We hire out survey equipment, and customers keep asking for something that maps the depth of lakes and rivers without putting people on the water. I'd like us to build an unmanned survey boat of about 1 m, roughly 200 a year. One person has to carry it from the van to the bank, so keep it under 22 kg ready to survey. With receiver and aerials off it has to fit a shelf space of 1,200 x 750 x 500 mm. It should carry 25 kg, counting batteries and instruments, and float in 200 mm of water when ready to survey. I want three hours at 2 m/s, 1,400 W of drive for getting home against a current, and radio contact at 1 km.

It takes our own satellite receivers: 5/8-11 UNC thread underneath, 111 mm across, just over 1 kg. The echo sounder's 200 kHz transducer is 45 mm across and 35 mm deep, on an M16 stem, and it must look straight down from directly below the receiver. Hire customers are rough. They'll drag it up concrete ramps, run it over stones and through weed, and catch the aerials on branches, so allow 30 N at the tips. Closed up it must be IP67, and if it fills with water it must still float. Fingers must not reach anything that spins. A damaged drive has to be changeable on the bank without tools and without opening the hull.

This is a mid-priced professional tool: cost matters, but a boat that comes back broken costs us more. We're a small plastics and metalwork shop. We can't laminate, and 200 a year won't pay for big moulds.

**Design reasoning**

**What the bank and the ramp ask for**

I set a mass of 17 kg as the design figure, but my sum of the pieces comes nearer 19 kg, so the loads use the heavier one. Either handle may carry the whole boat: 19.4 kg x 9.81 = 190 N. With 25 kg aboard she weighs about 37 kg. Each drive is sized for 110 N of thrust, a little over the 95 N I estimate from rest. The aerials take 30 N at the tip.

**One hull, two or three**

A single hull about 400 mm wide would carry the load, but it rolls, and a rolling sounder measures the wrong spot. Roll stiffness per length goes with the cube of the width, so widening to 650 mm gives about (650/400)³ = 4 times as much. A catamaran has that width, but its transducer would hang on a strut between the hulls, where the first stone finds it, and the batteries would be split between two narrow holds.

I take a deep centre hull with two short side hulls, from about x 110 to 450. The transducer lies flush in the keel at x 374 and the receiver stands on a mast on the same axis. The mast is only 113 mm tall. The receiver's foot is then 387 mm above the transducer's face, and 5 degrees of roll shifts one against the other by 387 x sin 5° = 34 mm.

I estimate about 48 litres up to the seam, which leaves 11 litres in hand at 37 kg.

**Two drives and no rudder**

One 1,400 W drive with a rudder steers only while moving, and the rudder is one more thing to break on a ramp. Two drives 270 mm apart turn the boat on the spot. The price is that she cannot hold a course with one of them fouled. Sinking them into the hull would protect them better, but a change would then mean opening the hull. They hang outboard on the transom, under level tunnel roofs.

Each takes 22 A x 32.4 V = 713 W. At 18.5 V the same 700 W would need 38 A, more than the 30 A that the plugs in the drives' leads bear.

**A thruster that is allowed to flood**

A shaft seal wears in silt, so there is none: the stator is potted and water cools the motor. The propeller's hub slides over the motor's bell and is screwed to it, so its torque bypasses the 6 mm shaft. At 585 W and 6,250 rpm the propeller needs 585/654 = 0.89 N m. The motor gives 0.95 N m at its 22 A limit but is rated at 0.55 N m continuously, so full power is for short spells. There is no gearbox. Thrust ahead goes through a collar and shim into the aft ball bearing, thrust astern into the fore one.

The propellers, 81 mm across, are printed in PA12, one left-handed and one right-handed. The duct is moulded in ASA: it is small enough for a mould to pay, and its 1 degree of draft lets the core out. One guard ring at each end would leave gaps of up to 8.6 mm, which stop the 12 mm standard test finger but not the 5.6 mm one for small children. Two rings at each end leave gaps of 3.7 to 4.8 mm.

Ahead of each duct stands an 8 mm ASA skeg, 11 mm deeper than the duct. Its edge is raked at 29 degrees and lifts the stern over a stone. It is bolted between two bonded cleats, so it can be replaced and no bolt enters the hull.

**Hanging 110 N on a thin transom**

The propeller's axis is 106 mm below the bracket's lower edge, so the strut sees 110 x 0.106 = 11.7 N m there. A 20 x 3 mm aluminium tube has a section modulus of 597 mm³, hence 20 MPa. The same moment pulls about 150 N on each upper bolt. The 3 mm skin should not take that alone. A 5 mm aluminium doubler, 326 x 88 mm, spreads it over nearly the full height of the transom.

**Large shells without large moulds**

Injection moulding the hull means about 0.42 m² of projected area. At 30 MPa that is 12.6 MN of clamping, and a mould to match. Hull, deck and lid are formed in ASA over plugs instead, then routed and drilled in jigs. Forming asks for leaning walls and rounded knuckles, and the transom leans 3 degrees. Small, intricate pieces are printed in PA12; plates and trays are laser-cut aluminium.

**Dry inside, yet cooled by the lake**

A sealed hull has no cooling air. The speed controllers sit on an aluminium plate, and four screws from inside draw the boss of a keel shoe against it, metal to metal. A formed wall varies too much for an O-ring, so the skin there is routed to 2.3 mm. The boss is 0.2 + 2.3 + 0.2 = 2.7 mm high. The 2.5 mm cord lies in 1.75 + 0.2 = 1.95 mm of room, a squeeze of 22%.

The hatch seal's foot is 9.6 mm high in a gap of 6 mm, a squeeze of 37% at the screws. Four pillars stop the lid there, and an aluminium spine under the crown carries the screws' pull towards its ends. The power board stands 37 mm above the waterline at survey load.

**Aerials and handles**

Two 8 dBi aerials stand 260 mm apart, about two wavelengths at 2.4 GHz, with tips some 630 mm above the water. At 30 N each puts 30 x 0.512 = 15 N m into its socket, about 340 N on each of the two most loaded M3 screws. Those go into a printed beam bonded under the foredeck, which also holds the bow handle's nuts. The stern handle is a bent aluminium rod with a backing strip.

**Power and wiring**

Two bought packs of 32.4 V and 20 Ah each feed their own drive behind a 30 A fuse, and meet only through diodes. The drives' power leads stay aft of the packs; the aerials' coaxial leads run forward along the deck. Each thruster cable climbs inside its strut to a screw-locked plug on the after deck.

**Building it and changing a drive**

The open hull gets its doubler, skegs, cooling plate, shoe, transducer, frames and foam. The deck is fitted out upside down, then bonded on; the rub rail aligns the wet seam. Thrusters are built on the bench. The instruments go down through the hatch on one plate, then the packs and their bar.

To change a drive, undo the plug and one knob and draw the strut out below. The cable leaves through a slot in the bracket. This needs about 80 mm of drop, so the stern must be lifted or hung over an edge.

**Where it stands against the brief**

- Mass under 22 kg: met, at 17 kg by design and about 19 kg by my sum; to be weighed. What must still be added has 22 - 19.4 = 2.6 kg left.
- Shelf space: met. 1,072 mm over the tail pods, 650 mm wide, 452 mm to the mast's stud.
- 25 kg load: missed. She floats it by estimate, with the seam about 30 mm above the water, less up to 2.6/11 x 30 = 7 mm for what must still be added, but there are no mounts for more than the standard instruments. 25 kg on top of batteries and instruments is an overload. A tray for the other 37 - 19.4 = 17.6 kg must be added, and trim and roll worked out.
- 200 mm of water: met, 139 mm to the skegs.
- Three hours at 2 m/s: to be tested. At about 5 A a side, plus instruments, the packs should last 3.8 hours.
- 1,400 W: missed for a long run home against a current; the motors bear it for short spells only. They must give way to motors rated for 0.89 N m continuously, which will weigh more and, at the same width, have a stator about 30 x 0.89/0.55 - 30 = 19 mm longer. Only 8 mm is free ahead of the nose cone, so the skegs must move forward. The longer duct's mouth would also come within a few millimetres of the centre hull's side; its room and its inflow are to be worked out.
- Radio at 1 km: to be tested.
- Receiver thread and transducer below it: met, on one axis, by a 5/8-11 UNC stud and a well of 45.5 mm bore, 36.2 mm deep with the gasket.
- 30 N at the aerial tips: the screws' load is worked out; inserts and rods are to be tested. The short whip aerial puts 30 x 0.228 = 6.8 N m into the 3 mm deck alone; the stress there, and a backing plate for it, are to be worked out.
- Ramps, stones and weed: to be tested. The drives do not kick up, so a stone that misses the skeg hits the duct. What blow duct and strut can take is to be worked out before release.
- IP67: to be tested. The seal is squeezed less between the screws, about 29% at the stern, and will creep; the squeeze that remains is to be worked out. The screw holes in the lid, closed only by EPDM washers, must stay dry in the same test.
- Floats when full: not shown yet. By estimate she does at survey load, with 2.4 kg to spare, as long as packs and instruments keep the water out. Neither the packs nor the instruments in the hull have a rating for that, so the air inside them must be set against the 2.4 kg. Missed with the full 25 kg. The tray needs foam until it floats by itself with its 17.6 kg, at over 17.6 litres in all, for the stronger motors will draw on the 2.4 kg; the room is to be worked out.
- Fingers: met, for a small child's too, by gaps of 4.8 mm at most in the duct and a 5 mm drain in the pod, against the 5.6 mm test finger. The second ring at each end costs thrust, which my 95 N and 3.8 hours leave out, and will catch more weed; both figures must be redone with it.
- Drive change without tools: met for the thruster. A failed speed controller means opening the hatch and using a key. Will the buyer accept that?
- Cost: not costed; pieces, tooling and labour are to be priced for 200 a year.

Two more weak spots: the hull's strength under the bow handle's load is still to be proved, and a burnt stator means replacing stator, bearing tube and base as one bonded unit. Lest she drop on someone's foot, each handle must hold four times the 22 kg she may grow to, the usual proof: 4 x 22 x 9.81 = 863 N. Pulled upward, the two 45 mm legs of a 10 mm rod, each with a section modulus of 98 mm³, would see 863 x 45/(2 x 98) = 198 MPa and bend, since 6061-T4 yields at about 145 MPa. So the stern handle's rod is 12 mm thick: with 170 mm³ a leg it sees 863 x 45/(2 x 170) = 114 MPa. Its screws and the 3 mm wall in front of its 16 mm high strip must be worked out for the same pull, then proved in the handles' test. The bow handle's 14 mm PA12 arch, taken as a fixed beam, sees 863 x 120/(8 x 269) = 48 MPa, all that printed PA12 bears, so it must be made thicker or of metal.

**Hot motors, a sinking load**

The model that follows still lacks the stronger motors, tray, foam, stronger bow handle and the whip aerial's backing plate. All five hold up its release, and so do the handles' test and the sum for a stone's blow on duct and strut.

design.py (build123d, millimetres) builds the pieces and their assembly, and ends with product, the parts list, where each made piece names the folder of its shop programs. Its other words: bodies: what moves as one, the first standing still; joins: how the copies of a body hold; joints: a tree, each at 0 in the pose drawn; cables: drawn only; order: each copy with the way it comes from, and how far; show: about six seconds of the product at work; in_place: wound, tied or threaded where it sits; yearly: how many are made in a year; spec: the ratings, loads, sizes and flows of such a product; drives: what moves each axis; tools: tool points with their payload; balances: it walks, flies, swims or balances; harnesses: wires and cables with their ends, holds and runs, cut to length; tolerances: datums, sizes and fits that matter, by piece. Part 1 of 3:

FILE: design.py
"""Unmanned survey boat of 1 m: triple hull, two outboard thrusters, RTK receiver over a single-beam sounder.

x runs forward from the aft edge of the rub rail, y to port, z up from the soles of the skegs.
"""
import math
from bisect import bisect
from functools import cache, partial
from itertools import accumulate

from build123d import *


SIDES = (1, -1)  # port, starboard
FORE, AFT, ACROSS, UP, DOWN = (1, 0, 0), (-1, 0, 0), (0, 1, 0), (0, 0, 1), (0, 0, -1)
STANDING, HANGING = (Align.CENTER, Align.CENTER, Align.MIN), (Align.CENTER, Align.CENTER, Align.MAX)

# ---------------------------------------------------------------- shells
WALL = 3
BOND, ELASTIC_BOND = 0.1, 0.2  # lines of methacrylate and of its elastic grade
PRINT_PLAY = 0.3  # a side, where a printed face slips over another
BASE_T = 20  # base of the plugs that the shells are formed over
KEEL_Z, TUNNEL_Z, CHINE_Z = 45, 116, 118  # she floats at z 139 ready to survey
SHEER_Z, LAND_Z, COAMING_Z, LID_Z, LID_SHOULDER_Z, CROWN_Z = 220, 287, 298, 293, 310, 319
FLOOR_Z = KEEL_Z + WALL
RIM, HULL_INSET, RAKE = 3, 13, 3  # flange edge and topsides inside the rail's outline; degrees of the transom
OPENING_INSET = 32  # hatch opening inside the seal's outline
RAIL_W, RAIL_H, SEAL_W, SEAL_H, SEAL_SQUEEZE = 10, 11, 10, 13, (1.8, 1.8)  # the free seal stands so far into deck and lid


def transom_x(z):
    return HULL_INSET + (SHEER_Z + 5 - z) * math.tan(math.radians(RAKE))


# The lines: spline poles of the port half, from the stern's middle round to the bow.
SHEER = [(0, 0), (0, 60), (0, 115), (0, 158), (0, 192), (24, 212), (95, 214), (130, 275), (170, 336), (270, 316), (370, 302),
         (430, 240), (500, 197), (620, 190), (760, 172), (880, 136), (965, 82), (1017, 0)]
SHOULDER_Z = [231] * 6 + [232, 233, 234, 234, 234, 235, 238, 242, 244, 246, 243, 239]
HOUSE_AFT = ((29, 235), (36, 264))  # x, z at the foot and top of the deck house's aft wall
HOUSE_SIDE = ((165, 243), (154, 281))  # y, z at the foot and top of its sides
HOUSE_FOOT = [*((HOUSE_AFT[0][0], y, HOUSE_AFT[0][1]) for y in (0, 50, 92, 125)), (31, 150, 236), (50, 165, 239), (105, 165, 242),
              *((x, *HOUSE_SIDE[0]) for x in (150, 200, 290, 405, 476, 514)), (595, 135, 257), (690, 90, 260), (765, 55, 256), (810, 26, 255), (825, 0, 255)]
HOUSE_TOP = [*((HOUSE_AFT[1][0], y, HOUSE_AFT[1][1]) for y in (0, 46, 86, 116)), (39, 142, 262), (58, 156, 264), (110, 156, 274),
             *((x, *HOUSE_SIDE[1]) for x in (150, 200, 290, 405, 470, 500)), (538, 118, 277), (568, 84, 277), (585, 53, 277), (592, 26, 277), (594, 0, 277)]
PLINTH_Z = [271, 271, 271, 272, 276, 280] + [283] * 7 + [282] * 5
HATCH = [(113, 0), (113, 35), (113, 65), (115, 95), (127, 119), (148, 131), (172, 135), (198, 137), (235, 137), (300, 137), (365, 136),
         (425, 132), (470, 121), (505, 101), (530, 76), (545, 49), (552, 23), (553, 0)]
CROWN = [(158, 0), (158, 13), (159, 24), (163, 35), (174, 44), (196, 48), (220, 49), (244, 49), (271, 49), (311, 49), (358, 49),
         (405, 48), (440, 44), (468, 37), (488, 28), (500, 18), (506, 8), (507, 0)]
# Under water: a centre hull, a tunnel with a level roof to each side of it and two short side hulls
CHINE = [*((transom_x(CHINE_Z), y, CHINE_Z) for y in (0, 60, 115, 158, 182)), (37, 196, 118), (106, 197, 116), (151, 252, 84), (187, 305, 68),
         (270, 288, 68), (352, 274, 78), (409, 220, 116), (490, 170, 136), (615, 161, 146), (745, 138, 158), (850, 99, 169), (915, 52, 175), (955, 0, 177)]
FLOAT_KEEL = [*((30, y, 117) for y in (0, 57, 108, 150, 173)), (46, 186, 117), (111, 187, 115), (165, 234, 82), (198, 254, 64),
              (270, 247, 64), (342, 240, 75), (402, 204, 114), (488, 160, 132), (612, 151, 141), (740, 128, 152), (840, 91, 162), (902, 47, 167), (940, 0, 168)]
TUNNEL_OUT = [*((38, y, TUNNEL_Z) for y in (0, 52, 100, 138, 162)),
              *((*p, TUNNEL_Z) for p in ((54, 174), (116, 176), (166, 200), (202, 218), (270, 214), (342, 208), (400, 185))),
              (486, 150, 127), (608, 141, 135), (733, 118, 145), (830, 83, 154), (888, 42, 159), (924, 0, 159)]
TUNNEL_IN = [*((48, y, TUNNEL_Z) for y in (0, 32, 60, 80)),
             *((*p, TUNNEL_Z) for p in ((54, 96), (74, 103), (120, 104), (168, 104), (205, 104), (272, 104), (345, 109), (402, 128))),
             (484, 136, 121), (602, 129, 127), (724, 106, 136), (816, 73, 144), (872, 36, 149), (905, 0, 149)]
BILGE = [*((77, y, 68) for y in (0, 26, 48, 66)), (82, 80, 68), (99, 87, 66), (132, 92, 62), (172, 94, 58), (210, 95, 56),
         (274, 96, 55), (345, 101, 55), (402, 112, 55), (482, 118, 56), (592, 111, 58), (700, 85, 66), (772, 54, 74), (812, 26, 78), (834, 0, 78)]
KEEL = [(105, 0), (105, 19), (105, 36), (105, 50), (109, 61), (122, 66), (145, 68), (178, 68), (214, 68), (276, 68), (345, 68),
        (402, 66), (478, 60), (570, 48), (650, 34), (700, 24), (730, 14), (740, 0)]

# ---------------------------------------------------------------- deck fittings
GASKET, GASKET_FREE = 1.2, 1.6  # flat seals, fitted and free
PANEL = {12: (1, 15, 20), 16: (1, 20, 26), 19: (1, 22, 25), 22: (1.5, 25, 30)}  # thread: pitch, nut across flats, flange
NUT_H, PANEL_PLAY = 4, 0.3
STEMS = {"Transducer": (16, 12), "Thruster socket": (22, 16), "Whip socket": (12, 10), "Switch": (19, 24), "Lamp": (19, 16),
         "Charge socket": (12, 14), "Breather": (12, 9), "Compass puck": (12, 10), "Data socket": (12, 12)}  # thread and length
ANTENNA_AT, ANTENNA_H, ANTENNA_D, FERRULE_H, FERRULE_D = (718, 130, 254), 512, 17, 82, 20
N_THREAD, N_PITCH, TNC_THREAD, TNC_PITCH = 15.875, 25.4 / 24, 11.11, 25.4 / 28  # type N 5/8-24 UNEF, TNC 7/16-28 UNEF
N_FLANGE, N_HOLES, N_FLANGE_T = (25.4, 25.4), (18.26, 18.26), 3  # four-hole panel flange of type N
N_BODY_D, N_BODY_L, N_SEAL_D = 16, 20, 19
N_SCREW_HOLE, N_BODY_HOLE = 3.6, 16.4  # in the deck: ISO 273 coarse for M3, and room for each socket to follow its inserts
WHIP_AT, WHIP_H = (135, -186, 242), 228
SOCKET_AT, PLUG_HEADING, PLUG_AXIS, PLUG_TAIL = (76, 68, 271), 150, 20, 32
SWITCH_X, LAMP_X, CHARGE_X, SIDE_FITTING_Z, BEZEL_D = 246, 428, 468, 260, 32
BEZEL_RELIEF = 3.5  # the rim clears the cove of the side deck
BREATHER_AT = (600, 0, 278)
BOW_HANDLE_AT, HANDLE_SPAN, BOW_HANDLE_D, BOW_HANDLE_RISE, BOW_HANDLE_LEAN = (777, 0, 258), 120, 14, 33.5, 25
BOW_HANDLE_R, BOW_HANDLE_ROOT, BOW_FOOT, BOW_SCREW_SEAT = 26, (7, 0, 6), (16, 13, 14), 8  # foot: radius below and above, height
FOREDECK_BEAM, BEAM_T = [(690, 0), (690, 70), (674, 110), (674, 151), (738, 151), (768, 122), (795, 72), (795, 0)], 5  # half outline
BEAM_WINDOW, ANTENNA_BOSS, BOW_HANDLE_GRIP = (735, 50, 130), 14, 11  # x, length, width; depths of deck and beam
STERN_HANDLE_Z, STERN_HANDLE_D, STERN_HANDLE_H, STERN_HANDLE_R = 248, 12, 45, 29
STERN_HANDLE_TAP, STERN_HANDLE_DRILL, HANDLE_BACKING, WASHER_T = 12, 16, (150, 16), 1.2
LUGS, LUG_W, THUMB_Z = [(248, 93, 0), (430, 85, 10)], 36, 315  # x, y, degrees toward the bow
LUG_WALL, LUG_RIB, LUG_DRAFT, LUG_FOOT = 2.5, 2, 1, LAND_Z - WALL - BOND - 7 - THUMB_Z
PUCK_X, PUCK_D, PUCK_H = 196, 52, 12
PUCK_PIN_X, PUCK_PIN_D, PUCK_PIN_HOLE = 18, 4, 4.1
SPINE_X, SPINE, SPINE_T, SPINE_TAPER, SPINE_Z = (170, 450), (88, 28), 2, (50, 14), CROWN_Z - WALL - 2 * BOND  # ends; width and depth
SPINE_WINDOW_X, SPINE_WINDOW, SPANNER_HOLE = 245, (46, 56), 24
MAST_X, MAST_D, MAST_H, MAST_FOOT_D = 374, 22, 113, 27
SURVEY_THREAD, SURVEY_PITCH, SURVEY_STUD = 15.875, 25.4 / 11, 20  # 5/8-11 UNC
MAST_TAP, MAST_DRILL, MAST_BACKING, BACKING_T = 18, 24, (56, 76), 3
RECEIVER_Z, RECEIVER_D, RECEIVER_FOOT_D, RECEIVER_BODY_H, RECEIVER_H = CROWN_Z + BOND + MAST_H, 111, 94, 88, 121
DATA_AT, DATA_PORT, DATA_PLUG_L = (333, -14), (-35, 10), 24  # socket in the lid; port under the receiver
ROD_PORT, ROD_L, ROD_HEADING = 38, 152, 25

# ---------------------------------------------------------------- thrusters
DRIVE_Y, STRUT_X, STRUT_D, STRUT_WALL, STRUT_TOP_Z = 135, -20, 20, 3, 239
BRACKET_Z, BRACKET_H, BRACKET_W, BRACKET_FOOT_X, BRACKET_BACK_X, BRACKET_NECK, BARREL_D = 166, 46, 54, 25, -22, 18, 31
CABLE_SLOT = 11  # lets the cable out of the bracket
BRACKET_BORE, BRACKET_BOLTS = 20.3, [(y, z) for z in (175, 203) for y in (20, -20)]
O_RING_D, O_RING_CORD, O_RING_SEAT, BONDED_SEAL_T = 10, 1.5, 1.15, 1  # each bolt is sealed at the transom and under its head
KNOB_Z, KNOB_D = 202, 36
# A skeg hangs from each tunnel's roof, ahead of the duct and 11 deeper
SKEG_T, SKEG_HEEL_X, SKEG_TOE_X, SKEG_TIP_X, SKEG_WINDOW = 8, 104, 128, 330, [(128, 88), (128, 28), (234, 88)]
CLEAT_X, CLEAT_L, CLEAT, CLEAT_T, SKEG_BOLT_PITCH, SKEG_BOLT_DROP, SKEG_HOLE = 200, 190, (15, 20), 3, 65, 11, 4.5
# Below the bracket, x is measured from the strut and z from the propeller's axis
DUCT_R, THROAT_R, DUCT_WALL, DUCT_DRAFT, TIP_R, HUB_R, FOOT_R, FOOT_W = 49, 41, 3, 1, 40.5, 24, 39, 8
AXIS_Z = 60
TAIL_X, BASE_X, HUB_X, BELL_X, STATOR_X, TUBE_END_X, BELL_END_X, HUB_END_X, NOSE_X = -52, 16, 32, 36, 37, 72, 79, 82, 112
DUCT_X, FLARE_X, DUCT_END_X, FOOT_L, TOE_L = 18, 84, 93, 12, 2.5
DUCT_SCREWS_X, ARM_ANGLES, GUARD_R, GUARD = (DUCT_X + 8, FLARE_X - 4), (45, 135, 225, 315), (29.6, 36.3), (9, 2.2)
POD_WALL, POD_SCREW_Y, POD_SCREW_X, SOCKET_D, SOCKET_FLOOR, SOCKET_TOP, STRUT_SCREWS_Z = 3, 17.5, 7, 28, 30, 57, (37, 49)
TUBE_D, TUBE_PLAY, TUBE_HOLE, TUBE_BORE, TUBE_FLANGE_D, TUBE_FLANGE = 16, 0.05, 16.1, 11.5, 19, 7
TUBE_X = BASE_X - TUBE_FLANGE
AFT_BEARING_D, FORE_BEARING_D, BEARING_W, SEAT_PRESS, SHIM_D, SHIM_T = 15, 13, 5, 0.014, 8, 1  # 696 and 686, in N7 seats
SHAFT_D, SHAFT_PLAY, SHAFT_PRESS, SHAFT_X, END_FLOAT, FLAT_W, FLAT_DEPTH = 6, 0.01, 0.02, -1, 0.1, 4.4, 0.5
PILOT_D, PILOT_PLAY, RELIEF_D, RELIEF_W = 8, 0.05, 5.6, 1
COLLAR_D, COLLAR_L, SET_SCREW = 12, 8, 4  # DIN 705 A
COLLAR_X = TUBE_X - SHIM_T - COLLAR_L / 2
BELL_D, MAGNET_BORE, STATOR_D, MAGNETS, PROP_SCREW_R = 42, 35.6, 34.6, 12, 12
BLADES, PITCH, BLADE_X, CAMBER, TRAILING_EDGE = 3, 70, 56, 0.025, 0.8  # pitch at mid-chord, 85 to the line of no lift
BLADE = [(17, 26, 4.4, 0), (25, 30, 3.8, 0), (32, 34, 3, 1.5), (37.5, 30, 2.3, 3), (41.5, 20, 1.8, 4.5)]  # radius, chord, thickness, skew
LEAD_X, LEAD_Z, LEAD_WAY, THRUSTER_CABLE_D, JACKET_Z = 30, 15, 10.6, 10, 76
BOOT_BORE, BOOT_NECK, BOOT_FLOOR, POTTING_Z = 12, 6.4, 4, (-14, 32)  # heights from the end of the jacket

# ---------------------------------------------------------------- inside
TRANSOM_Z = 188  # datum of brackets and doubler
DOUBLER_W, DOUBLER_H, DOUBLER_T, DOUBLER_DROP = 326, 88, 5, 17
DOUBLER_WINDOW = (58, 64, 15)  # width, height, corners
AFT_BULKHEAD_X, AFT_BULKHEAD_T, AFT_BULKHEAD_Z, SILL_Z = 421, 5, 187, 72
FORE_BULKHEAD_X, FORE_BULKHEAD_T, FORE_BULKHEAD_Z = 590, 3, 212
BATTERY, BATTERY_Y = (165, 74, 118), 40
BATTERY_X = AFT_BULKHEAD_X + BATTERY[0] / 2
TRAY_T, TRAY_R, TRAY_PLAY, TRAY_W, TRAY_LIP, TRAY_LIP_W, HOOK_W, HOOK_L, TAB_W, TAB_L = 2, 2, 0.5, 73, 14, 64, 48, 16, 10, FORE_BULKHEAD_T
TRAY_WINDOW = (124, 42, 10)  # length, width, corners
TRAY_SIDE, TRAY_FRONT = BATTERY[1] / 2 + TRAY_PLAY, FORE_BULKHEAD_X - BOND - TRAY_T - BATTERY_X  # inner faces, from the pack's middle
PAD, PAD_Z, PACK_TOP_Z = (2, 44, 90), 15, SILL_Z + TRAY_T + BATTERY[2]
BAR_L, BAR_T, BAR_LEGS, BAR_SCREW_Y, BAR_SCREW_Z = 200, 3, (15, 25), 91, 176
BOW_FOAM = [(150, 185, [(0, 133), (125, 108), (205, 76), (275, 22)]),
            (185, 218, [(0, 140), (125, 110), (245, 98), (320, 44)])]  # terraces: from z, to z, half outline ahead of the bulkhead
FOAM_Z, FOAM_H = TUNNEL_Z + WALL + BOND, 98  # side and stern blocks, on the tunnels' roofs
SIDE_FOAM = [(154, 160), (225, 118), (380, 128), (380, 236), (338, 267), (200, 294), (172, 274), (154, 244)]
STERN_FOAM = [(40, 0), (40, 160), (78, 178), (116, 202), (116, 96), (70, 96), (70, 0)]  # half outline
PROBE_AT, PROBE = (130, -20, FLOOR_Z), (16, 24, 8)
TRANSDUCER_D, TRANSDUCER_H, WELL_BORE, WELL_D, WELL_FLANGE_D, WELL_FLANGE, WELL_STEM_HOLE = 45, 35, 45.5, 54, 66, 3, 16.5
WELL_SPIGOT_D, WELL_HOLE = 49.6, 50
COOLER_X, COOLER, COOLER_R, VOID_X, COOLER_VOID = 227, (158, 112, 6), 8, 268, (48, 76)
COOLER_Z = FLOOR_Z + ELASTIC_BOND + COOLER[2]
KEEL_LAND_T, KEEL_LAND_PLAY, SHOE_GAP = 2.3, 1, 0.2  # skin left at the O-ring's routed land; its room round the shoe and over it
KEEL_LAND_Z, SHOE_BOSS = FLOOR_Z - KEEL_LAND_T, SHOE_GAP + KEEL_LAND_T + ELASTIC_BOND
SHOE, SHOE_R, SHOE_BEVEL, SHOE_HOLES, SHOE_TAP, SHOE_DRILL = (76, 90, 7), 20, 4, (34, 48), 6.8, 7.6
WINDOW, WINDOW_R, WINDOW_PLAY = (50, 64), 8, 0.3
KEEL_SEAL, KEEL_SEAL_R, KEEL_CORD, KEEL_GROOVE = (62, 76), 14, 2.5, (3.4, 1.75)
ESC_X, ESC_Y, ESC, ESC_EARS = 195, 24, (68, 32, 20), [(-39, 11), (39, -11)]
PLATE_X, PLATE, POST_PITCH, POST_H, POST_FLATS = 228, (152, 166, 2), (138, 100), 110, 10
PLATE_Z = COOLER_Z + POST_H + PLATE[2]
POWER_AT, POWER, POWER_HOLES, STANDOFF_H, BOARD_T, BOARD_R = (228, 53), (126, 58), (118, 50), 10, 1.6, 3
SINK_AT, SINK, GAP_PAD_FREE = (246, POWER_AT[1]), (40, 44, 8), 2.5
CONTROLLER_AT = (222, -31)
CONTROLLER, CONTROLLER_HOLES, CASE_BOSS, COVER_H, COVER_SEAT = (76, 96), (66, 86), 6, 26, 21
BAY_X, BAYS, BAY_GAP = 29, {1: (-36, 36), -1: (-36, 11)}, 2.5  # open bays of the cover: back wall; y of the fore and aft one; room over the board
# The controller's sockets: fore or aft edge, y, nets by pin. All are JST GH but J8, which is RJ45.
PORTS = {"J1": (1, 8, ["+5V", "GND", "V_A", "V_B", "V_BUS", "RUN", None, None, "TEMP"]),
         "J2": (-1, 2, ["PWM_A", "PWM_A_RETURN", "PWM_B", "PWM_B_RETURN", "LEAK", "GND"]),
         "J3": (-1, -29, ["+5V", "SBUS_IN", "GND"]), "J4": (-1, -14, ["SND_TX", "SND_RX", "GND", None, None]),
         "J5": (1, -9, ["+5V", "GND", "SCL", "SDA", "GNSS_TX", "GNSS_RX", "GND"]), "J6": (1, -27, ["+5V", "RED", "+5V", "GREEN"]),
         "J7": (1, 27, ["SCL_A", "SDA_A", "RETURN_A", None, None, "SCL_B", "SDA_B", "RETURN_B"]), "J8": (-1, 24, [])}
POWER_PORTS = {"J1": (45.5, 19), "J2": (45.5, -19), "J3": (45.5, 6.5), "J4": (45.5, -6.5), "J5": (-26.5, -22), "J6": (-47.4, -23), "J7": (-57.5, 9), "J8": (-57.5, -7)}
RJ45_PEG_X, RJ45_PEG_PITCH = -28.2, 11.43
BRIDGE_AT, BRIDGE, SOUNDER_AT, SOUNDER, REMOTE_AT, REMOTE = (228, 46), (80, 58, 28), (222, -39), (84, 62, 35), (207, -52), (22, 38, 12)
PLATE_TIES, TIE_SLOT, LANYARD_AT, MOUNT_H = [(284, -36), (290, -4), (159, -29)], (8, 2.5), (284, -74), 5
EDGE_TIES, CABLE_NOTCH, PHASE_PLUG_AT, DRIVE_AMPS, PHASE_AMPS = (248, 226), (105, 263), (105, 50, 150), 22, 18
# Sockets and leads of the bought units, each in its unit's frame: the middle of the mouth, and the way out
JACKS = {"antenna 1": ((BRIDGE[0] / 2 + 5, -17, 17), FORE), "antenna 2": ((BRIDGE[0] / 2 + 5, 14, 17), FORE),
         "bridge supply": ((-BRIDGE[0] / 2, -18, 12), AFT), "network": ((-BRIDGE[0] / 2, 15, 16), AFT),
         "transducer": ((SOUNDER[0] / 2 + 6, -12, 20), FORE), "sounder supply": ((-SOUNDER[0] / 2, -16, 14), AFT), "soundings": ((-SOUNDER[0] / 2, 0, 14), AFT),
         "whip": ((0, -REMOTE[1] / 2 - 5, 7), (0, -1, 0)), "S.BUS": ((-REMOTE[0] / 2, 0, 7), AFT),
         "pack": ((-BATTERY[0] / 2, 0, 58), AFT), "monitor": ((-BATTERY[0] / 2, -14, 80), AFT),
         "drive supply": ((22, 0, ESC[2]), UP), "pulses": ((-26, 0, ESC[2]), UP), "phases": ((-ESC[0] / 2, 0, 13), AFT)}

SCREWS = {"ISO4762": {3: (5.5, 3, 2.5), 5: (8.5, 5, 4), 8: (13, 8, 6)}, "ISO7380": {3: (5.7, 1.65, 2), 4: (7.6, 2.2, 2.5), 5: (9.5, 2.75, 3)}}  # head, height, key
SUNK_HEAD = 6.72  # ISO 10642 M3
INSERT_SEAT, INSERT_L, INSERT_DRAFT = 6.4, 8, 1  # tapered heat-set insert M5
SMALL_INSERT, CAP_NUT, LOCK_NUT, SKEG_WASHER = (4, 3, 6), (8, 4), (7, 3.2), (9, 4.3, 0.8)  # heat-set M3; DIN 1587 M5; ISO 10511 M4; ISO 7089 M4


# ================================================================ places
def facing(point, way):
    return Plane(point, z_dir=way).location


def sided(point, side):
    return (point[0], side * point[1], *point[2:])


def on_house_side(x, side):
    (y0, z0), (y1, z1) = HOUSE_SIDE
    return facing((x, side * (y0 + (y1 - y0) * (SIDE_FITTING_Z - z0) / (z1 - z0)), SIDE_FITTING_Z), (0, side * (z1 - z0), y0 - y1))


def on_transom(y, z):
    return facing((transom_x(z), y, z), TRANSOM.z_dir)


def on_house_aft(z):
    (x0, z0), (x1, z1) = HOUSE_AFT
    return Plane((x0 + (x1 - x0) * (z - z0) / (z1 - z0), 0, z), x_dir=(x1 - x0, 0, z1 - z0), z_dir=(z0 - z1, 0, x1 - x0)).location


def duct_r(x):
    return THROAT_R + (x - DUCT_X) * math.tan(math.radians(DUCT_DRAFT))


def corners(centre, size):
    return [(centre[0] + i * size[0] / 2, centre[1] + j * size[1] / 2) for i in (-1, 1) for j in SIDES]


def flange_holes(size):
    return (size[0] + 9, size[1] - 9)


def spot(place, *point):
    return tuple((place * Pos(*point)).position)


def heading(place, way=UP):
    return tuple(Vector(spot(place, *way)) - place.position)


THRUSTERS = [Pos(STRUT_X, side * DRIVE_Y, AXIS_Z) for side in SIDES]
BRACKETS = [Pos(STRUT_X, side * DRIVE_Y, 0) for side in SIDES]
TRANSOM = Plane((transom_x(TRANSOM_Z), 0, TRANSOM_Z), x_dir=(0, 1, 0), z_dir=(math.cos(math.radians(RAKE)), 0, math.sin(math.radians(RAKE))))
TRANSOM_BOLTS = [(side * DRIVE_Y + y, z) for side in SIDES for y, z in BRACKET_BOLTS]
DUCT_SCREWS = [Rot(X=angle) * Pos(x, 0, duct_r(x + 1) + DUCT_WALL) for x in DUCT_SCREWS_X for angle in ARM_ANGLES]
TOES = [Rot(X=angle) * Pos(DUCT_X, 0, THROAT_R + 0.5) for angle in ARM_ANGLES]
STRUT_SCREWS = [facing((0, side * (SOCKET_D / 2 - 1), z), (0, side, 0)) for z in STRUT_SCREWS_Z for side in SIDES]
KNOB_HOLE = facing((-STRUT_D / 2, 0, KNOB_Z - AXIS_Z), AFT)
SKEGS = [Pos(Y=side * DRIVE_Y) for side in SIDES]
CLEATS = [Pos(CLEAT_X, side * DRIVE_Y, TUNNEL_Z) * Rot(Z=90 - 90 * side * face) * Pos(Y=SKEG_T / 2) for face in (1, -1) for side in SIDES]  # outboard, then inboard
CLEAT_HOLES = [facing((k * SKEG_BOLT_PITCH, CLEAT_T, -SKEG_BOLT_DROP), ACROSS) for k in (-1, 0, 1)]
SKEG_BOLTS = [(CLEAT_X + hole.position.X, -SKEG_T / 2, TUNNEL_Z - SKEG_BOLT_DROP) for hole in CLEAT_HOLES]
SOCKETS = [Pos(sided(SOCKET_AT, side)) * Rot(Z=side * PLUG_HEADING) for side in SIDES]
ANTENNAS = [Pos(sided(ANTENNA_AT, side)) for side in SIDES]
ANTENNA_SCREWS = [place * Pos(p) for place in ANTENNAS for p in corners((0, 0), N_HOLES)]
SWITCHES, LAMPS = ([on_house_side(x, side) for side in SIDES] for x in (SWITCH_X, LAMP_X))
CHARGE, STERN_HANDLE = on_house_side(CHARGE_X, -1), on_house_aft(STERN_HANDLE_Z)
HANDLE_FEET = [handle * Pos(0, side * HANDLE_SPAN / 2) for handle in (Pos(BOW_HANDLE_AT), STERN_HANDLE) for side in SIDES]
THUMBS = [Pos(x, side * y, THUMB_Z) * Rot(Z=side * (90 - angle)) for x, y, angle in LUGS for side in SIDES]
MAST, PUCK, DATA, RECEIVER = Pos(MAST_X, 0, CROWN_Z), Pos(PUCK_X, 0, CROWN_Z), Pos(*DATA_AT, CROWN_Z), Pos(MAST_X, 0, RECEIVER_Z)
DATA_PLUGS = [DATA * Pos(0, 0, 5), RECEIVER * facing((*DATA_PORT, 0), DOWN)]
TRANSDUCER = facing((MAST_X, 0, KEEL_Z + TRANSDUCER_H + GASKET), DOWN)
PACKS = [Pos(BATTERY_X, side * BATTERY_Y, SILL_Z + TRAY_T) for side in SIDES]
ESCS = [Pos(ESC_X, side * ESC_Y, COOLER_Z) for side in SIDES]
ESC_SCREWS = [(ESC_X + x, side * ESC_Y + y) for side in SIDES for x, y in ESC_EARS]
POWER_SCREWS, CASE_SCREWS, POSTS = corners(POWER_AT, POWER_HOLES), corners(CONTROLLER_AT, CONTROLLER_HOLES), corners((PLATE_X, 0), POST_PITCH)
KEEL_SHOE, KEEL_SCREWS = Pos(ESC_X, 0, KEEL_LAND_Z - SHOE_GAP), corners((ESC_X, 0), SHOE_HOLES)
BAR_SCREWS = [facing((AFT_BULKHEAD_X, side * BAR_SCREW_Y, BAR_SCREW_Z), AFT) for side in SIDES]
UNITS = {"Network bridge-1": Pos(*BRIDGE_AT, PLATE_Z - PLATE[2]) * Rot(X=180), "Echo sounder-1": Pos(*SOUNDER_AT, PLATE_Z - PLATE[2]) * Rot(X=180),
         "Remote receiver-1": Pos(*REMOTE_AT, PLATE_Z + COVER_H)}
LANYARD_TAB = Pos(MAST_X, 0, SPINE_Z - SPINE_T - BACKING_T) * Rot(X=180)
UNIT_SCREWS = corners(BRIDGE_AT, flange_holes(BRIDGE)) + corners(SOUNDER_AT, flange_holes(SOUNDER))
TIE_MOUNTS = [*(on_house_side(x, side) * facing((0, 0, -WALL), DOWN) for x, side in ((370, 1), (370, -1), (CHARGE_X, 1))),
              Pos(285, -6, SPINE_Z - SPINE_T) * Rot(X=180) * Rot(Z=90), facing((AFT_BULKHEAD_X, -100, 118), AFT), Pos(238, -12, PLATE_Z + COVER_H)]
# All that passes through a shell with a gasket outside and a nut inside: copy, place, thread, shell
FITTINGS = [(f"{name}-{k}", place, STEMS[name][0], shell) for name, places, shell in (
    ("Transducer", [TRANSDUCER], "well"), ("Thruster socket", SOCKETS, "deck"), ("Switch", SWITCHES, "deck"),
    ("Lamp", LAMPS, "deck"), ("Charge socket", [CHARGE], "deck"), ("Whip socket", [Pos(WHIP_AT)], "deck"), ("Breather", [Pos(BREATHER_AT)], "deck"),
    ("Compass puck", [PUCK], "lid"), ("Data socket", [DATA], "lid")) for k, place in enumerate(places, 1)]


def seats(thread):
    return [place for _, place, d, _ in FITTINGS if d == thread]


def shell_holes(shell):
    """Place and diameter of each hole in the deck or the lid."""
    bolts = {"deck": [(place, d) for places, d in ((HANDLE_FEET, 5.5), (ANTENNAS, N_BODY_HOLE), (ANTENNA_SCREWS, N_SCREW_HOLE)) for place in places],
             "lid": [(place, 6) for place in THUMBS] + [(MAST, 8.5), (PUCK * Pos(X=PUCK_PIN_X), PUCK_PIN_HOLE)]}
    return [(place, d + PANEL_PLAY) for _, place, d, host in FITTINGS if host == shell] + bolts[shell]


# ================================================================ lofting
def line(half):
    """Poles of a closed cubic spline: the half mirrored, with a pole added between each two."""
    poles = [Vector(p) for p in half] + [Vector(sided(p, -1)) for p in half[-2:0:-1]]
    return [q for a, b, c in zip(poles[-1:] + poles, poles, poles[1:] + poles[:1]) for q in ((a + b * 6 + c) / 8, (b + c) / 2)]


def tangents(poles):
    return [(c - a).normalized() for a, c in zip(poles[-1:] + poles, poles[1:] + poles[:1])]


def level(plan, z, inset=0):
    """A plan outline at one height, or at a list of heights, moved in by inset."""
    heights = z if isinstance(z, list) else [z] * len(plan)
    return [p + Vector(t.Y, -t.X) * inset for p, t in zip(line([(*p, h) for p, h in zip(plan, heights)]), tangents(line(plan)))]


def stretches(poles, count=8):
    """The closed spline of these poles, in a few edges."""
    cuts, loop = [round(k * len(poles) / count) for k in range(count + 1)], poles[-1:] + poles + poles[:2]
    return [Edge.make_bspline(loop[a:b + 3], range(b - a + 7), 3) for a, b in zip(cuts, cuts[1:])]


def closed(poles):
    return Wire(stretches(poles))


def plan_face(plan, z, inset):
    return Face(closed(level(plan, z, inset)))


def blend(knuckle, along, back, on, steps=6):
    """Points and slopes at even steps along the parabola that rounds a knuckle; neither leg gets four times as wide as the other."""
    start, end = (knuckle + leg / math.hypot(1, leg.cross(along).length / other.cross(along).length / 4) for leg, other in ((back, on), (on, back)))
    slope = lambda t: (knuckle - start) * (1 - t) + (end - knuckle) * t
    run = [0, *accumulate(slope((k + 0.5) / 12).length for k in range(12))]
    spans = [(min(bisect(run, s := run[-1] * k / steps), 12) - 1, s) for k in range(steps + 1)]
    shares = [(i + (s - run[i]) / (run[i + 1] - run[i])) / 12 for i, s in spans]
    return [(start * (1 - t) ** 2 + knuckle * (2 * t * (1 - t)) + end * t * t, slope(t)) for t in shares]


def skin(lines, blends, wall):
    """A solid lofted through closed lines, from the flange's edge to the flat end, on a base behind the flange. Each knuckle is
    rounded over the given shares of the panels before and after it. wall moves the surface inward, and squares the base."""
    way = 1 if lines[-1][0].Z > lines[0][0].Z else -1
    bands = []
    for before, knuckle, after, (f, g) in zip(lines, lines[1:], lines[2:], blends):
        rows = zip(*(blend(p, t, (a - p) * f, (b - p) * g) for a, p, b, t in zip(before, knuckle, after, tangents(knuckle))))
        bands.append([[p + t.cross(slope).normalized() * (way * wall) for (p, slope), t in zip(row, tangents([p for p, _ in row]))] for row in rows])
    edge = closed(lines[0])
    if wall:
        box = edge.bounding_box()
        edge = Wire.make_rect(round(box.size.X) + 6, round(box.size.Y) + 6, Plane((round(box.center().X), 0, lines[0][0].Z - way * wall)))
    back = Vector(0, 0, -BASE_T * way)
    faces = [Face(edge).moved(Pos(back)), *Shell.extrude(edge, back).faces(), Face(edge, [closed(bands[0][0])]), Face(closed(bands[-1][-1]))]
    panels = [[[p + (q - p) * (k / 4) for p, q in zip(a[-1], b[0])] for k in range(5)] for a, b in zip(bands, bands[1:])]
    return Solid(Shell(faces + [face for rows in bands + panels for face in Shell.make_loft([closed(poles) for poles in rows]).faces()])).fix()


@cache
def hull_skin(wall=0):
    z = SHEER_Z - WALL
    foot = [a + (p - a) * ((a.Z - z) / (a.Z - p.Z)) for a, p in zip(level(SHEER, SHEER_Z + 5, HULL_INSET), line(CHINE))]
    lines = [level(SHEER, z, RIM), foot, *map(line, (CHINE, FLOAT_KEEL, TUNNEL_OUT, TUNNEL_IN, BILGE)), level(KEEL, KEEL_Z), level(KEEL, KEEL_Z, 4)]
    return skin(lines, [(0.33, 0.05), (0.13, 0.55), (0.35, 0.4), (0.45, 0.25), (0.085, 0.3), (0.35, 0.4), (0.2, 0.9)], wall)


@cache
def deck_loft(wall):
    lines = [level(SHEER, SHEER_Z + WALL, RIM), level(SHEER, SHEER_Z + WALL, HULL_INSET), level(SHEER, SHOULDER_Z, 17), line(HOUSE_FOOT), line(HOUSE_TOP),
             level(HATCH, PLINTH_Z, -8), level(HATCH, LAND_Z, -2), level(HATCH, LAND_Z, 18), level(HATCH, COAMING_Z, 21), level(HATCH, COAMING_Z, 31)]
    return skin(lines, [(0.3, 0.28), (0.64, 0.55), (0.35, 0.12), (0.26, 0.6), (0.2, 0.4), (0.45, 0.25), (0.15, 0.3), (0.62, 0.7)], wall)


@cache
def deck_skin(wall=0):
    with BuildPart() as body:
        add(deck_loft(wall))
        for places, radius in ((SOCKETS, 15), (HANDLE_FEET[:2], 15), ([Pos(WHIP_AT), Pos(BREATHER_AT)], 10)):
            add([place * seat_pad(radius, wall) for place in places])
        add([place * seat_pad(16, wall, 7, 22, 19) for place in ANTENNAS])
    return body.part


@cache
def lid_skin(wall=0):
    lines = [level(HATCH, LID_Z + WALL, RIM), level(HATCH, LID_Z + WALL, 13), level(HATCH, LID_SHOULDER_Z, 16), level(CROWN, CROWN_Z), level(CROWN, CROWN_Z, 5)]
    with BuildPart() as body:
        add(skin(lines, [(0.3, 0.2), (0.65, 0.4), (0.3, 0.9)], wall))
        add([place * seat_pad(7, wall, depth=10) for place in THUMBS])
    return body.part


@cache
def seat_pad(radius, wall, edge=10, draft=45, depth=18):
    """A level seat, formed in a sloping shell."""
    lean, r = math.radians(draft), edge - wall
    knee = (radius + r * math.cos(lean), r * math.sin(lean) - edge)
    with BuildPart() as pad:
        with BuildSketch(Plane.XZ):
            with BuildLine():
                Polyline(knee, (knee[0] + (depth + knee[1]) * math.tan(lean), -depth), (0, -depth), (0, -wall), (radius, -wall))
                RadiusArc((radius, -wall), knee, r)
            make_face()
        revolve(axis=Axis.Z)
    return pad.part


# ================================================================ sketches and features used throughout
def outline(plane, *points):
    with BuildSketch(plane) as sketch:
        Polygon(*points, align=None)
    return sketch.sketch


def turn_z(*points, mode=Mode.ADD):
    """Revolves an outline of (radius, z) about z."""
    revolve(outline(Plane.XZ, *points), Axis.Z, mode=mode)


def turn_x(*points, mode=Mode.ADD, spread=360):
    """Revolves an outline of (x, radius) about x; a sector is centred on +z."""
    revolve(outline(Plane.XZ, *points).rotate(Axis.X, -spread / 2), Axis.X, spread, mode=mode)


def drill(places, d, depth, above=0):
    """Flat-bottomed holes that start above each place and go down its z."""
    with Locations(*places), Locations((0, 0, above)):
        Cylinder(d / 2, depth + above, align=HANGING, mode=Mode.SUBTRACT)


def insert_seat(depth):
    return Solid.make_cone(INSERT_SEAT / 2, INSERT_SEAT / 2 - depth * math.tan(math.radians(INSERT_DRAFT)), depth, -Plane.XY)


def slab(size, radius, z0, z1, at=(0, 0), mode=Mode.ADD):
    with BuildSketch(Plane.XY.offset(z0)) as sketch, Locations(at):
        RectangleRounded(size[0], size[1], radius)
    extrude(sketch.sketch, z1 - z0, mode=mode)


def grown(size, by):
    return (size[0] + by, size[1] + by)


# ================================================================ hull, deck and lid
def make_hull():
    with BuildPart() as hull:
        add(hull_skin())
        add(hull_skin(WALL), mode=Mode.SUBTRACT)
        drill([(MAST_X, 0, FLOOR_Z)], WELL_HOLE, WALL + 1, above=1)
        slab(grown(WINDOW, 2 * WINDOW_PLAY), WINDOW_R + WINDOW_PLAY, KEEL_Z - 1, FLOOR_Z + 1, (ESC_X, 0), Mode.SUBTRACT)  # for the keel shoe
        slab(grown(SHOE, 2 * KEEL_LAND_PLAY), SHOE_R + KEEL_LAND_PLAY, KEEL_Z - 1, KEEL_LAND_Z, (ESC_X, 0), Mode.SUBTRACT)  # land for its O-ring
        drill([facing((transom_x(z), y, z), AFT) for y, z in TRANSOM_BOLTS], 5.5, WALL + 2, above=2)
    return hull.part


def make_deck():
    with BuildPart() as deck:
        add(deck_skin())
        add(deck_skin(WALL), mode=Mode.SUBTRACT)
        extrude(plan_face(HATCH, LAND_Z, OPENING_INSET), 20, dir=UP, mode=Mode.SUBTRACT)
        add([place * Solid.make_cylinder(d / 2, WALL + 4, Plane.XY.offset(-WALL - 2)) for place, d in shell_holes("deck")], mode=Mode.SUBTRACT)
    return deck.part


def make_hatch_lid():
    with BuildPart() as lid:
        add(lid_skin())
        add(lid_skin(WALL), mode=Mode.SUBTRACT)
        add([place * Solid.make_cylinder(d / 2, WALL + 4, Plane.XY.offset(-WALL - 2)) for place, d in shell_holes("lid")], mode=Mode.SUBTRACT)
    return lid.part


def spine_holes():
    """For the mast's screw, for a box spanner on the nuts of compass and data socket, and for lightness."""
    with BuildSketch() as holes:
        with Locations((MAST_X, 0)):
            Circle(4.25)
        with Locations((PUCK_X, 0), DATA_AT):
            Circle(SPANNER_HOLE / 2)
        with Locations((SPINE_WINDOW_X, 0)):
            RectangleRounded(*SPINE_WINDOW, 10)
    return holes.sketch


def make_lid_spine():
    """A channel bonded under the crown. It carries the pull of the four screws out to the lid's ends, and does not creep."""
    (aft, fore), (width, depth), (run, rise) = SPINE_X, SPINE, SPINE_TAPER
    side, web = (width - SPINE_T) / 2, -SPINE_T / 2
    with BuildPart() as spine:
        extrude(bent_strip(Plane.YZ.offset(aft), SPINE_T, (-side, -depth), (-side, web), (side, web), (side, -depth)), fore - aft, dir=FORE)
        for x, way in ((aft, 1), (fore, -1)):
            extrude(outline(Plane.XZ, (x, -depth), (x + way * run, -depth), (x, rise - depth)), width, both=True, mode=Mode.SUBTRACT)
        extrude(spine_holes(), -SPINE_T, mode=Mode.SUBTRACT)
    return spine.part


def edge_trim(plan, z0, z1, width, slot_z, slot):
    with BuildPart() as trim:
        extrude(plan_face(plan, z0, 0), z1 - z0, dir=UP)
        fillet(trim.edges().filter_by(GeomType.BSPLINE), 2.4)
        extrude(plan_face(plan, z0 - 1, width), z1 - z0 + 2, dir=UP, mode=Mode.SUBTRACT)
        extrude(plan_face(plan, slot_z, RIM - BOND), slot, dir=UP, mode=Mode.SUBTRACT)
    return trim.part


def make_rub_rail():
    return edge_trim(SHEER, SHEER_Z - RAIL_H / 2, SHEER_Z + RAIL_H / 2, RAIL_W, SHEER_Z - WALL, 2 * WALL)


def make_hatch_seal():
    """Drawn free. Its hollow foot, 9.6 high, stands under the lid's flange: it is squeezed by 37% at the screws, and by 29% at the stern."""
    below, above = SEAL_SQUEEZE
    beside_foot = Face(closed(level(HATCH, LAND_Z + 1, -1)), [closed(level(HATCH, LAND_Z + 1, RIM))])
    with BuildPart() as seal:
        add(edge_trim(HATCH, LAND_Z - below, LAND_Z + SEAL_H, SEAL_W, LID_Z + above, WALL - above))
        extrude(beside_foot, below + 2, dir=DOWN, mode=Mode.SUBTRACT)  # the foot is hollow
    return seal.part


def lug_pillar():
    with BuildPart() as pillar:
        turn_z((0, LUG_FOOT), (7.2, LUG_FOOT), (6.3, -WALL - 0.5), (5.8, -WALL), (0, -WALL))
    return pillar.part


def lug_step(wall, width, *middles):
    """Follows the underside of land and coaming at this depth, in drafted strips."""
    land, coaming = LAND_Z - WALL - BOND - THUMB_Z - wall, COAMING_Z - WALL - BOND - THUMB_Z - wall
    with BuildPart() as step:
        with BuildSketch(Plane.XY.offset(LUG_FOOT)), Locations(*((20, y) for y in middles)):
            RectangleRounded(36 - 2 * wall, width, 3.5 - wall)
        extrude(amount=coaming - LUG_FOOT, taper=LUG_DRAFT)
        extrude(outline(Plane.XZ, (wall - 2, LUG_FOOT), (40, LUG_FOOT), (40, land), (17 - wall, land), (15 - wall, coaming), (8 + wall / 2, coaming)),
                LUG_W, both=True, mode=Mode.INTERSECT)
    return step.part


def lug_cores():
    """Two pockets beside a rib, and the hollow of the pillar."""
    width = (LUG_W - LUG_RIB) / 2 - LUG_WALL
    with BuildPart() as cores:
        add(lug_step(LUG_WALL, width, *(side * (width + LUG_RIB) / 2 for side in SIDES)))
        fillet(cores.edges().filter_by(lambda edge: edge.bounding_box().min.Z > LUG_FOOT + 1), 0.6)
        add(lug_pillar(), mode=Mode.SUBTRACT)
        turn_z((0, LUG_FOOT), (4.6, LUG_FOOT), (4, -16), (0, -16))
        fillet(cores.edges().sort_by(Axis.Z)[-1], 1)
    return cores.part


def make_hatch_lug():
    """Bonded under the hatch's land. Its pillar stops the lid when the seal is squeezed."""
    with BuildPart() as lug:
        add([lug_step(0, LUG_W, 0), lug_pillar()])
        add(lug_cores(), mode=Mode.SUBTRACT)
        add(Pos(Z=-WALL) * insert_seat(INSERT_L + 2.5), mode=Mode.SUBTRACT)
    return lug.part


def make_transom_doubler():
    """Bedded in elastic adhesive over the transom's whole height, so that deck and bottom take the moment of the thrust, and not the flat skin."""
    with BuildPart() as doubler:
        with BuildSketch(TRANSOM.offset(WALL + ELASTIC_BOND)), Locations((0, -DOUBLER_DROP)):
            RectangleRounded(DOUBLER_W, DOUBLER_H, 6)
            with GridLocations(68, 0, 3, 1):
                RectangleRounded(*DOUBLER_WINDOW, mode=Mode.SUBTRACT)
        extrude(amount=DOUBLER_T)
        drill([facing((transom_x(z), y, z), AFT) for y, z in TRANSOM_BOLTS], 5, 12)
    return doubler.part


def make_foredeck_beam():
    """Bonded under the foredeck from side to side. It keeps the blind inserts of the antenna sockets and the cap nuts of the bow handle,
    so that both are screwed on from outside and no screw hole opens into the bow."""
    feet, (window_x, *window) = HANDLE_FEET[:2], BEAM_WINDOW
    with BuildPart() as beam:
        with BuildSketch(Plane.XY.offset(SHEER_Z + 5)) as plan:
            Polygon(*(sided(p, -1) for p in FOREDECK_BEAM[1:-1]), *FOREDECK_BEAM[-2:0:-1], align=None)
            fillet(plan.vertices(), 10)
            with Locations((window_x, 0)):
                RectangleRounded(*window, 20, mode=Mode.SUBTRACT)
        extrude(amount=LAND_Z - SHEER_Z)
        add(Pos(Z=-BEAM_T) * deck_loft(WALL), mode=Mode.SUBTRACT)
        for places, radius, depth in ((ANTENNAS, 18, ANTENNA_BOSS), (feet, 11, BOW_HANDLE_GRIP + CAP_NUT[1])):
            add([place * Solid.make_cylinder(radius, depth, Plane.XY.offset(-depth)) for place in places])
        add(Pos(Z=-2 * BOND) * deck_skin(WALL), mode=Mode.INTERSECT)
        drill(feet, 5.4, BOW_HANDLE_GRIP)
        drill(ANTENNAS, N_BODY_D + 2 * PRINT_PLAY, 2 * ANTENNA_BOSS)
        drill(ANTENNA_SCREWS, SMALL_INSERT[0], WALL + SMALL_INSERT[2] + 2)
        with BuildSketch(*(Plane(place).offset(-BOW_HANDLE_GRIP) for place in feet)):
            RegularPolygon(CAP_NUT[0] / 2 + 2 * BOND, 6, major_radius=False)
        extrude(amount=-CAP_NUT[1], mode=Mode.SUBTRACT)
    return beam.part

def room_at(shell, x, thickness):
    """What fits inside a shell at both faces of a bulkhead."""
    aft, fore = (plane.to_local_coords(shell.intersect(Face.make_rect(1000, 1000, plane)).faces()[0]) for plane in (Plane.YZ.offset(x), Plane.YZ.offset(x + thickness)))
    return fore & aft


def bulkhead_sketch(x, thickness, top):
    """The hull's section, with a limber hole at the keel."""
    room = room_at(hull_skin(WALL + 2 * BOND), x, thickness)
    with BuildSketch() as sketch:
        add(room)
        Rectangle(1000, 2 * top, mode=Mode.INTERSECT)
        with Locations((0, FLOOR_Z)):
            Circle(7, mode=Mode.SUBTRACT)
    return sketch.sketch


def make_aft_bulkhead():
    """A floor frame. A notch in its sill locates the battery trays, and its cheeks take the inserts of the battery bar."""
    section = bulkhead_sketch(AFT_BULKHEAD_X, AFT_BULKHEAD_T, AFT_BULKHEAD_Z)
    with BuildPart() as frame:
        with BuildSketch():
            add(section)
            with Locations((0, SILL_Z + TRAY_T)):
                RectangleRounded(2 * BATTERY_Y + BATTERY[1] + 8, 200, 3, align=(Align.CENTER, Align.MIN), mode=Mode.SUBTRACT)
            with Locations((0, SILL_Z)):
                Rectangle(2 * BATTERY_Y + TRAY_W + TRAY_PLAY, 10, align=(Align.CENTER, Align.MIN), mode=Mode.SUBTRACT)
            with Locations(*((side * BAR_SCREW_Y, BAR_SCREW_Z) for side in SIDES)):
                Circle(3, mode=Mode.SUBTRACT)
        extrude(amount=AFT_BULKHEAD_T)
    return frame.part


def make_fore_bulkhead():
    """Ties the deck to the hull. Its slots take the tabs of the battery trays."""
    section = bulkhead_sketch(FORE_BULKHEAD_X, FORE_BULKHEAD_T, FORE_BULKHEAD_Z)
    under_deck = room_at(Pos(Z=-2 * BOND) * deck_loft(WALL), FORE_BULKHEAD_X, FORE_BULKHEAD_T)
    with BuildPart() as bulkhead:
        with BuildSketch():
            with Locations((0, FORE_BULKHEAD_Z)):
                Rectangle(300, LAND_Z - FORE_BULKHEAD_Z, align=(Align.CENTER, Align.MIN))
            add(under_deck, mode=Mode.INTERSECT)
            add(section)
            with Locations(BREATHER_AT[1:]):
                Circle(24, mode=Mode.SUBTRACT)
            with Locations(CABLE_NOTCH):
                Circle(14, mode=Mode.SUBTRACT)  # the antenna leads come down into it with the deck
            with Locations((0, SILL_Z)), GridLocations(2 * BATTERY_Y, 0, 2, 1), GridLocations(TRAY_W - TAB_W, 0, 2, 1):
                Rectangle(TAB_W + TRAY_PLAY, 2 * TRAY_T, align=(Align.CENTER, Align.MIN), mode=Mode.SUBTRACT)
        extrude(amount=FORE_BULKHEAD_T)
    return bulkhead.part


def make_bow_foam():
    with BuildPart() as foam:
        for z0, z1, half in BOW_FOAM:
            with BuildSketch(Plane.XY.offset(z0)) as terrace:
                Polygon(*(sided(p, -1) for p in half), *half[::-1], align=None)
                fillet(terrace.vertices().filter_by(lambda v: v.X > 1), 15)
            extrude(amount=z1 - z0)
    return foam.part


def make_side_foam():
    with BuildPart() as foam:
        with BuildSketch() as plan:
            Polygon(*SIDE_FOAM, align=None)
            fillet(plan.vertices(), 12)
        extrude(amount=FOAM_H / 2, both=True)
    return foam.part


def make_stern_foam():
    """Fills both quarters and carries the thrusters when she is swamped. The phase leads hang between its arms."""
    with BuildPart() as foam:
        with BuildSketch() as plan:
            Polygon(*(sided(p, -1) for p in STERN_FOAM[1:-1]), *STERN_FOAM[-2:0:-1], align=None)
            fillet(plan.vertices(), 12)
        extrude(amount=FOAM_H / 2, both=True)
    return foam.part


def skeg_blank():
    with BuildSketch(Plane.XZ) as side:
        Polygon((SKEG_HEEL_X, TUNNEL_Z), (SKEG_HEEL_X, 0), (SKEG_TOE_X, 0), (SKEG_TIP_X, TUNNEL_Z - 3), (SKEG_TIP_X, TUNNEL_Z), align=None)
        Polygon(*SKEG_WINDOW, align=None, mode=Mode.SUBTRACT)
        fillet(side.vertices().filter_by(lambda v: v.Y < TUNNEL_Z - CLEAT[1]), 8)
    return side.sketch


def make_skeg():
    """Its edge, raked at 29 degrees, lifts the stern over a stone, and ashore she stands on it. Three bolts hold it between two cleats;
    the window makes it break before they do."""
    with BuildPart() as skeg:
        extrude(skeg_blank(), SKEG_T / 2, both=True)
        drill([facing(p, (0, -1, 0)) for p in SKEG_BOLTS], SKEG_HOLE, SKEG_T)
    return skeg.part


def cleat_section():
    width, depth = CLEAT
    return [(0, 0), (0, -depth), (CLEAT_T, -depth), (CLEAT_T, -CLEAT_T), (width, -CLEAT_T), (width, 0)]


def make_skeg_cleat():
    """An angle with mitred ends, bonded under the tunnel's roof, so that no bolt passes through the hull."""
    (width, depth), half = CLEAT, CLEAT_L / 2
    with BuildPart() as cleat:
        extrude(outline(Plane.YZ, *cleat_section()), half, both=True)
        extrude(outline(Plane.XZ, (-half, 0), (depth - half, -depth), (half - depth, -depth), (half, 0)), width, both=True, mode=Mode.INTERSECT)
        drill(CLEAT_HOLES, SKEG_HOLE, CLEAT_T)
    return cleat.part


def tray_floor():
    """Notched back to the bends of its lips and hook; two tabs enter the fore bulkhead."""
    with BuildSketch() as floor:
        with Locations((-BATTERY[0] / 2, 0)):
            Rectangle(BATTERY[0] / 2 + TRAY_FRONT + TRAY_T + TAB_L, TRAY_W, align=(Align.MIN, Align.CENTER))
        with GridLocations(0, 2 * (TRAY_SIDE - TRAY_R) + 10, 1, 2):
            Rectangle(TRAY_LIP_W + 2 * TRAY_T, 10, mode=Mode.SUBTRACT)
        with Locations((TRAY_FRONT - TRAY_R, 0)):
            Rectangle(20, TRAY_W - 2 * TAB_W, align=(Align.MIN, Align.CENTER), mode=Mode.SUBTRACT)
    return floor.sketch


def bent_strip(plane, thickness, *middle):
    """Section of a sheet along these corners of its middle line, bent at a radius of one thickness."""
    with BuildSketch(plane) as strip:
        with BuildLine():
            FilletPolyline(*middle, radius=1.5 * thickness)
        trace(line_width=thickness)
    return strip.sketch


def make_battery_tray():
    """The floor's top is z = 0. The pack slides forward between two lips and under the hook, whose back is bonded to the bulkhead."""
    half = TRAY_T / 2
    front, top, side = TRAY_FRONT + half, BATTERY[2] + TRAY_PLAY + half, TRAY_SIDE + half
    with BuildPart() as tray:
        extrude(tray_floor(), -TRAY_T)
        extrude(bent_strip(Plane.XZ, TRAY_T, (0, -half), (front, -half), (front, top), (TRAY_FRONT - HOOK_L, top)), HOOK_W / 2, both=True)
        for s in SIDES:
            extrude(bent_strip(Plane.YZ, TRAY_T, (0, -half), (s * side, -half), (s * side, TRAY_LIP)), TRAY_LIP_W / 2, both=True)
        slab(TRAY_WINDOW, TRAY_WINDOW[2], -TRAY_T, 0, mode=Mode.SUBTRACT)
    return tray.part


def make_battery_pad():
    """Drawn as the pack squeezes it, by a third of its free 3."""
    with BuildPart() as pad:
        Box(*PAD, align=(Align.MAX, Align.CENTER, Align.MIN))
    return pad.part


def make_battery_bar():
    """An angle over the aft edges of both packs, under the hatch. It holds them down, and forward against their pads."""
    (over, down), half = BAR_LEGS, BAR_T / 2
    with BuildPart() as bar:
        extrude(bent_strip(Plane.XZ, BAR_T, (-half, -down), (-half, half), (over, half)), BAR_L / 2, both=True)
        drill([facing((-BAR_T, side * BAR_SCREW_Y, BAR_SCREW_Z - PACK_TOP_Z), AFT) for side in SIDES], 6, BAR_T)
    return bar.part


def make_transducer_well():
    """Its spigot centres it in the keel."""
    roof = TRANSDUCER_H + GASKET - WALL
    with BuildPart() as well:
        turn_z((WELL_BORE / 2 + 0.5, -WALL), (WELL_SPIGOT_D / 2 - 0.5, -WALL), (WELL_SPIGOT_D / 2, 0.5 - WALL), (WELL_SPIGOT_D / 2, 0),
               (WELL_FLANGE_D / 2, 0), (WELL_FLANGE_D / 2, WELL_FLANGE), (WELL_D / 2, WELL_FLANGE), (WELL_D / 2, roof + WALL - 1),
               (WELL_D / 2 - 1, roof + WALL), (WELL_STEM_HOLE / 2, roof + WALL), (WELL_STEM_HOLE / 2, roof), (WELL_BORE / 2, roof), (WELL_BORE / 2, 0.5 - WALL))
    return well.part


# ================================================================ electronics bay
def make_cooling_plate():
    """Bedded on the keel in elastic adhesive, whose glass spacer beads set the bond line, and dry. It carries the speed controllers
    and the posts, and passes their heat to the keel shoe."""
    with BuildPart() as sunk:
        turn_z((0, 0), (SUNK_HEAD / 2, 0), (1.7, 1.7 - SUNK_HEAD / 2), (1.7, -COOLER[2]), (0, -COOLER[2]))
    with BuildPart() as plate:
        slab(COOLER, COOLER_R, COOLER_Z - COOLER[2], COOLER_Z, (COOLER_X, 0))
        slab(COOLER_VOID, COOLER_R, FLOOR_Z, COOLER_Z, (VOID_X, 0), Mode.SUBTRACT)
        add([Pos(*p, COOLER_Z) * sunk.part for p in KEEL_SCREWS], mode=Mode.SUBTRACT)
        drill([(*p, COOLER_Z) for p in ESC_SCREWS], 3, COOLER[2])
        drill([(*p, COOLER_Z) for p in POSTS], 4, COOLER[2])
    return plate.part


def make_keel_shoe():
    """Lies in the water under the keel. Four screws from inside draw its boss against the cooling plate, metal to metal; its grooved face,
    z = 0, stays clear of the hull's land, so the skin bears only the O-ring. The screws' holes are blind, and on the ring's dry side."""
    width, depth = KEEL_GROOVE
    holes = [(*p, SHOE_BOSS) for p in corners((0, 0), SHOE_HOLES)]
    with BuildPart() as shoe:
        slab(SHOE, SHOE_R, -SHOE[2], 0)
        chamfer(shoe.edges().group_by(Axis.Z)[0], SHOE_BEVEL)
        slab(WINDOW, WINDOW_R, 0, SHOE_BOSS)
        chamfer(shoe.edges().group_by(Axis.Z)[-1], 0.5)
        with BuildSketch():
            RectangleRounded(*grown(KEEL_SEAL, width), KEEL_SEAL_R + width / 2)
            RectangleRounded(*grown(KEEL_SEAL, -width), KEEL_SEAL_R - width / 2, mode=Mode.SUBTRACT)
        extrude(amount=-depth, mode=Mode.SUBTRACT)
        drill(holes, 3, SHOE_TAP)
        drill(holes, 2.5, SHOE_DRILL)
    return shoe.part


def make_heat_block():
    """Bonded to the instrument plate under the power board's MOSFETs."""
    with BuildPart() as block:
        Box(*SINK, align=STANDING)
    return block.part


def make_gap_pad():
    """Drawn as the board squeezes it, by a fifth."""
    with BuildPart() as pad:
        Box(*SINK[:2], STANDOFF_H - SINK[2], align=STANDING)
    return pad.part


def make_leak_probe():
    """Sits where the bilge water gathers, with its two pins 1 above the floor."""
    with BuildPart() as probe:
        slab(PROBE, 2, 0, PROBE[2])
        with Locations(*(facing((-PROBE[0] / 2, side * 6, 2), AFT) for side in SIDES)):
            Cylinder(1, 5, align=STANDING)
    return probe.part


def make_keel_o_ring():
    """Drawn free, as it lies in its groove."""
    with BuildPart() as seal:
        with BuildSketch(Plane.XZ), Locations((KEEL_SEAL[0] / 2, 0)):
            Circle(KEEL_CORD / 2)
        with BuildSketch(mode=Mode.PRIVATE) as way:
            RectangleRounded(*KEEL_SEAL, KEEL_SEAL_R)
        sweep(path=way.sketch.wire())
    return seal.part


def make_instrument_plate():
    """Goes straight down through the hatch. Power board and controller stand on it, above the waterline; bridge and sounder hang under it."""
    with BuildPart() as plate:
        with BuildSketch():
            with Locations((PLATE_X, 0)):
                RectangleRounded(*PLATE[:2], 10)
            with Locations(SOUNDER_AT):
                SlotOverall(64, 32, mode=Mode.SUBTRACT)
            with Locations(*POSTS, LANYARD_AT):
                Circle(2.25, mode=Mode.SUBTRACT)
            with Locations(*CASE_SCREWS, *POWER_SCREWS, *UNIT_SCREWS):
                Circle(2.1, mode=Mode.SUBTRACT)  # clinch nuts
            with Locations(*PLATE_TIES), GridLocations(0, 7, 1, 2):
                SlotOverall(*TIE_SLOT, mode=Mode.SUBTRACT)  # bridges for cable ties
            with Locations(*((x, PLATE[1] / 2 - 4) for x in EDGE_TIES)):
                SlotOverall(*TIE_SLOT, mode=Mode.SUBTRACT)
        extrude(amount=PLATE[2])
    return plate.part


def bare_board(size, holes, pegs=()):
    with BuildPart() as board:
        slab(size, BOARD_R, 0, BOARD_T)
        drill([(*p, BOARD_T) for p in corners((0, 0), holes)], 3.2, BOARD_T)
        if pegs:
            drill([(*p, BOARD_T) for p in pegs], 3.25, BOARD_T)
    return board.part


def make_power_board():
    return bare_board(POWER, POWER_HOLES)


def make_controller_board():
    return bare_board(CONTROLLER, CONTROLLER_HOLES, [(RJ45_PEG_X, PORTS["J8"][1] + side * RJ45_PEG_PITCH / 2) for side in SIDES])
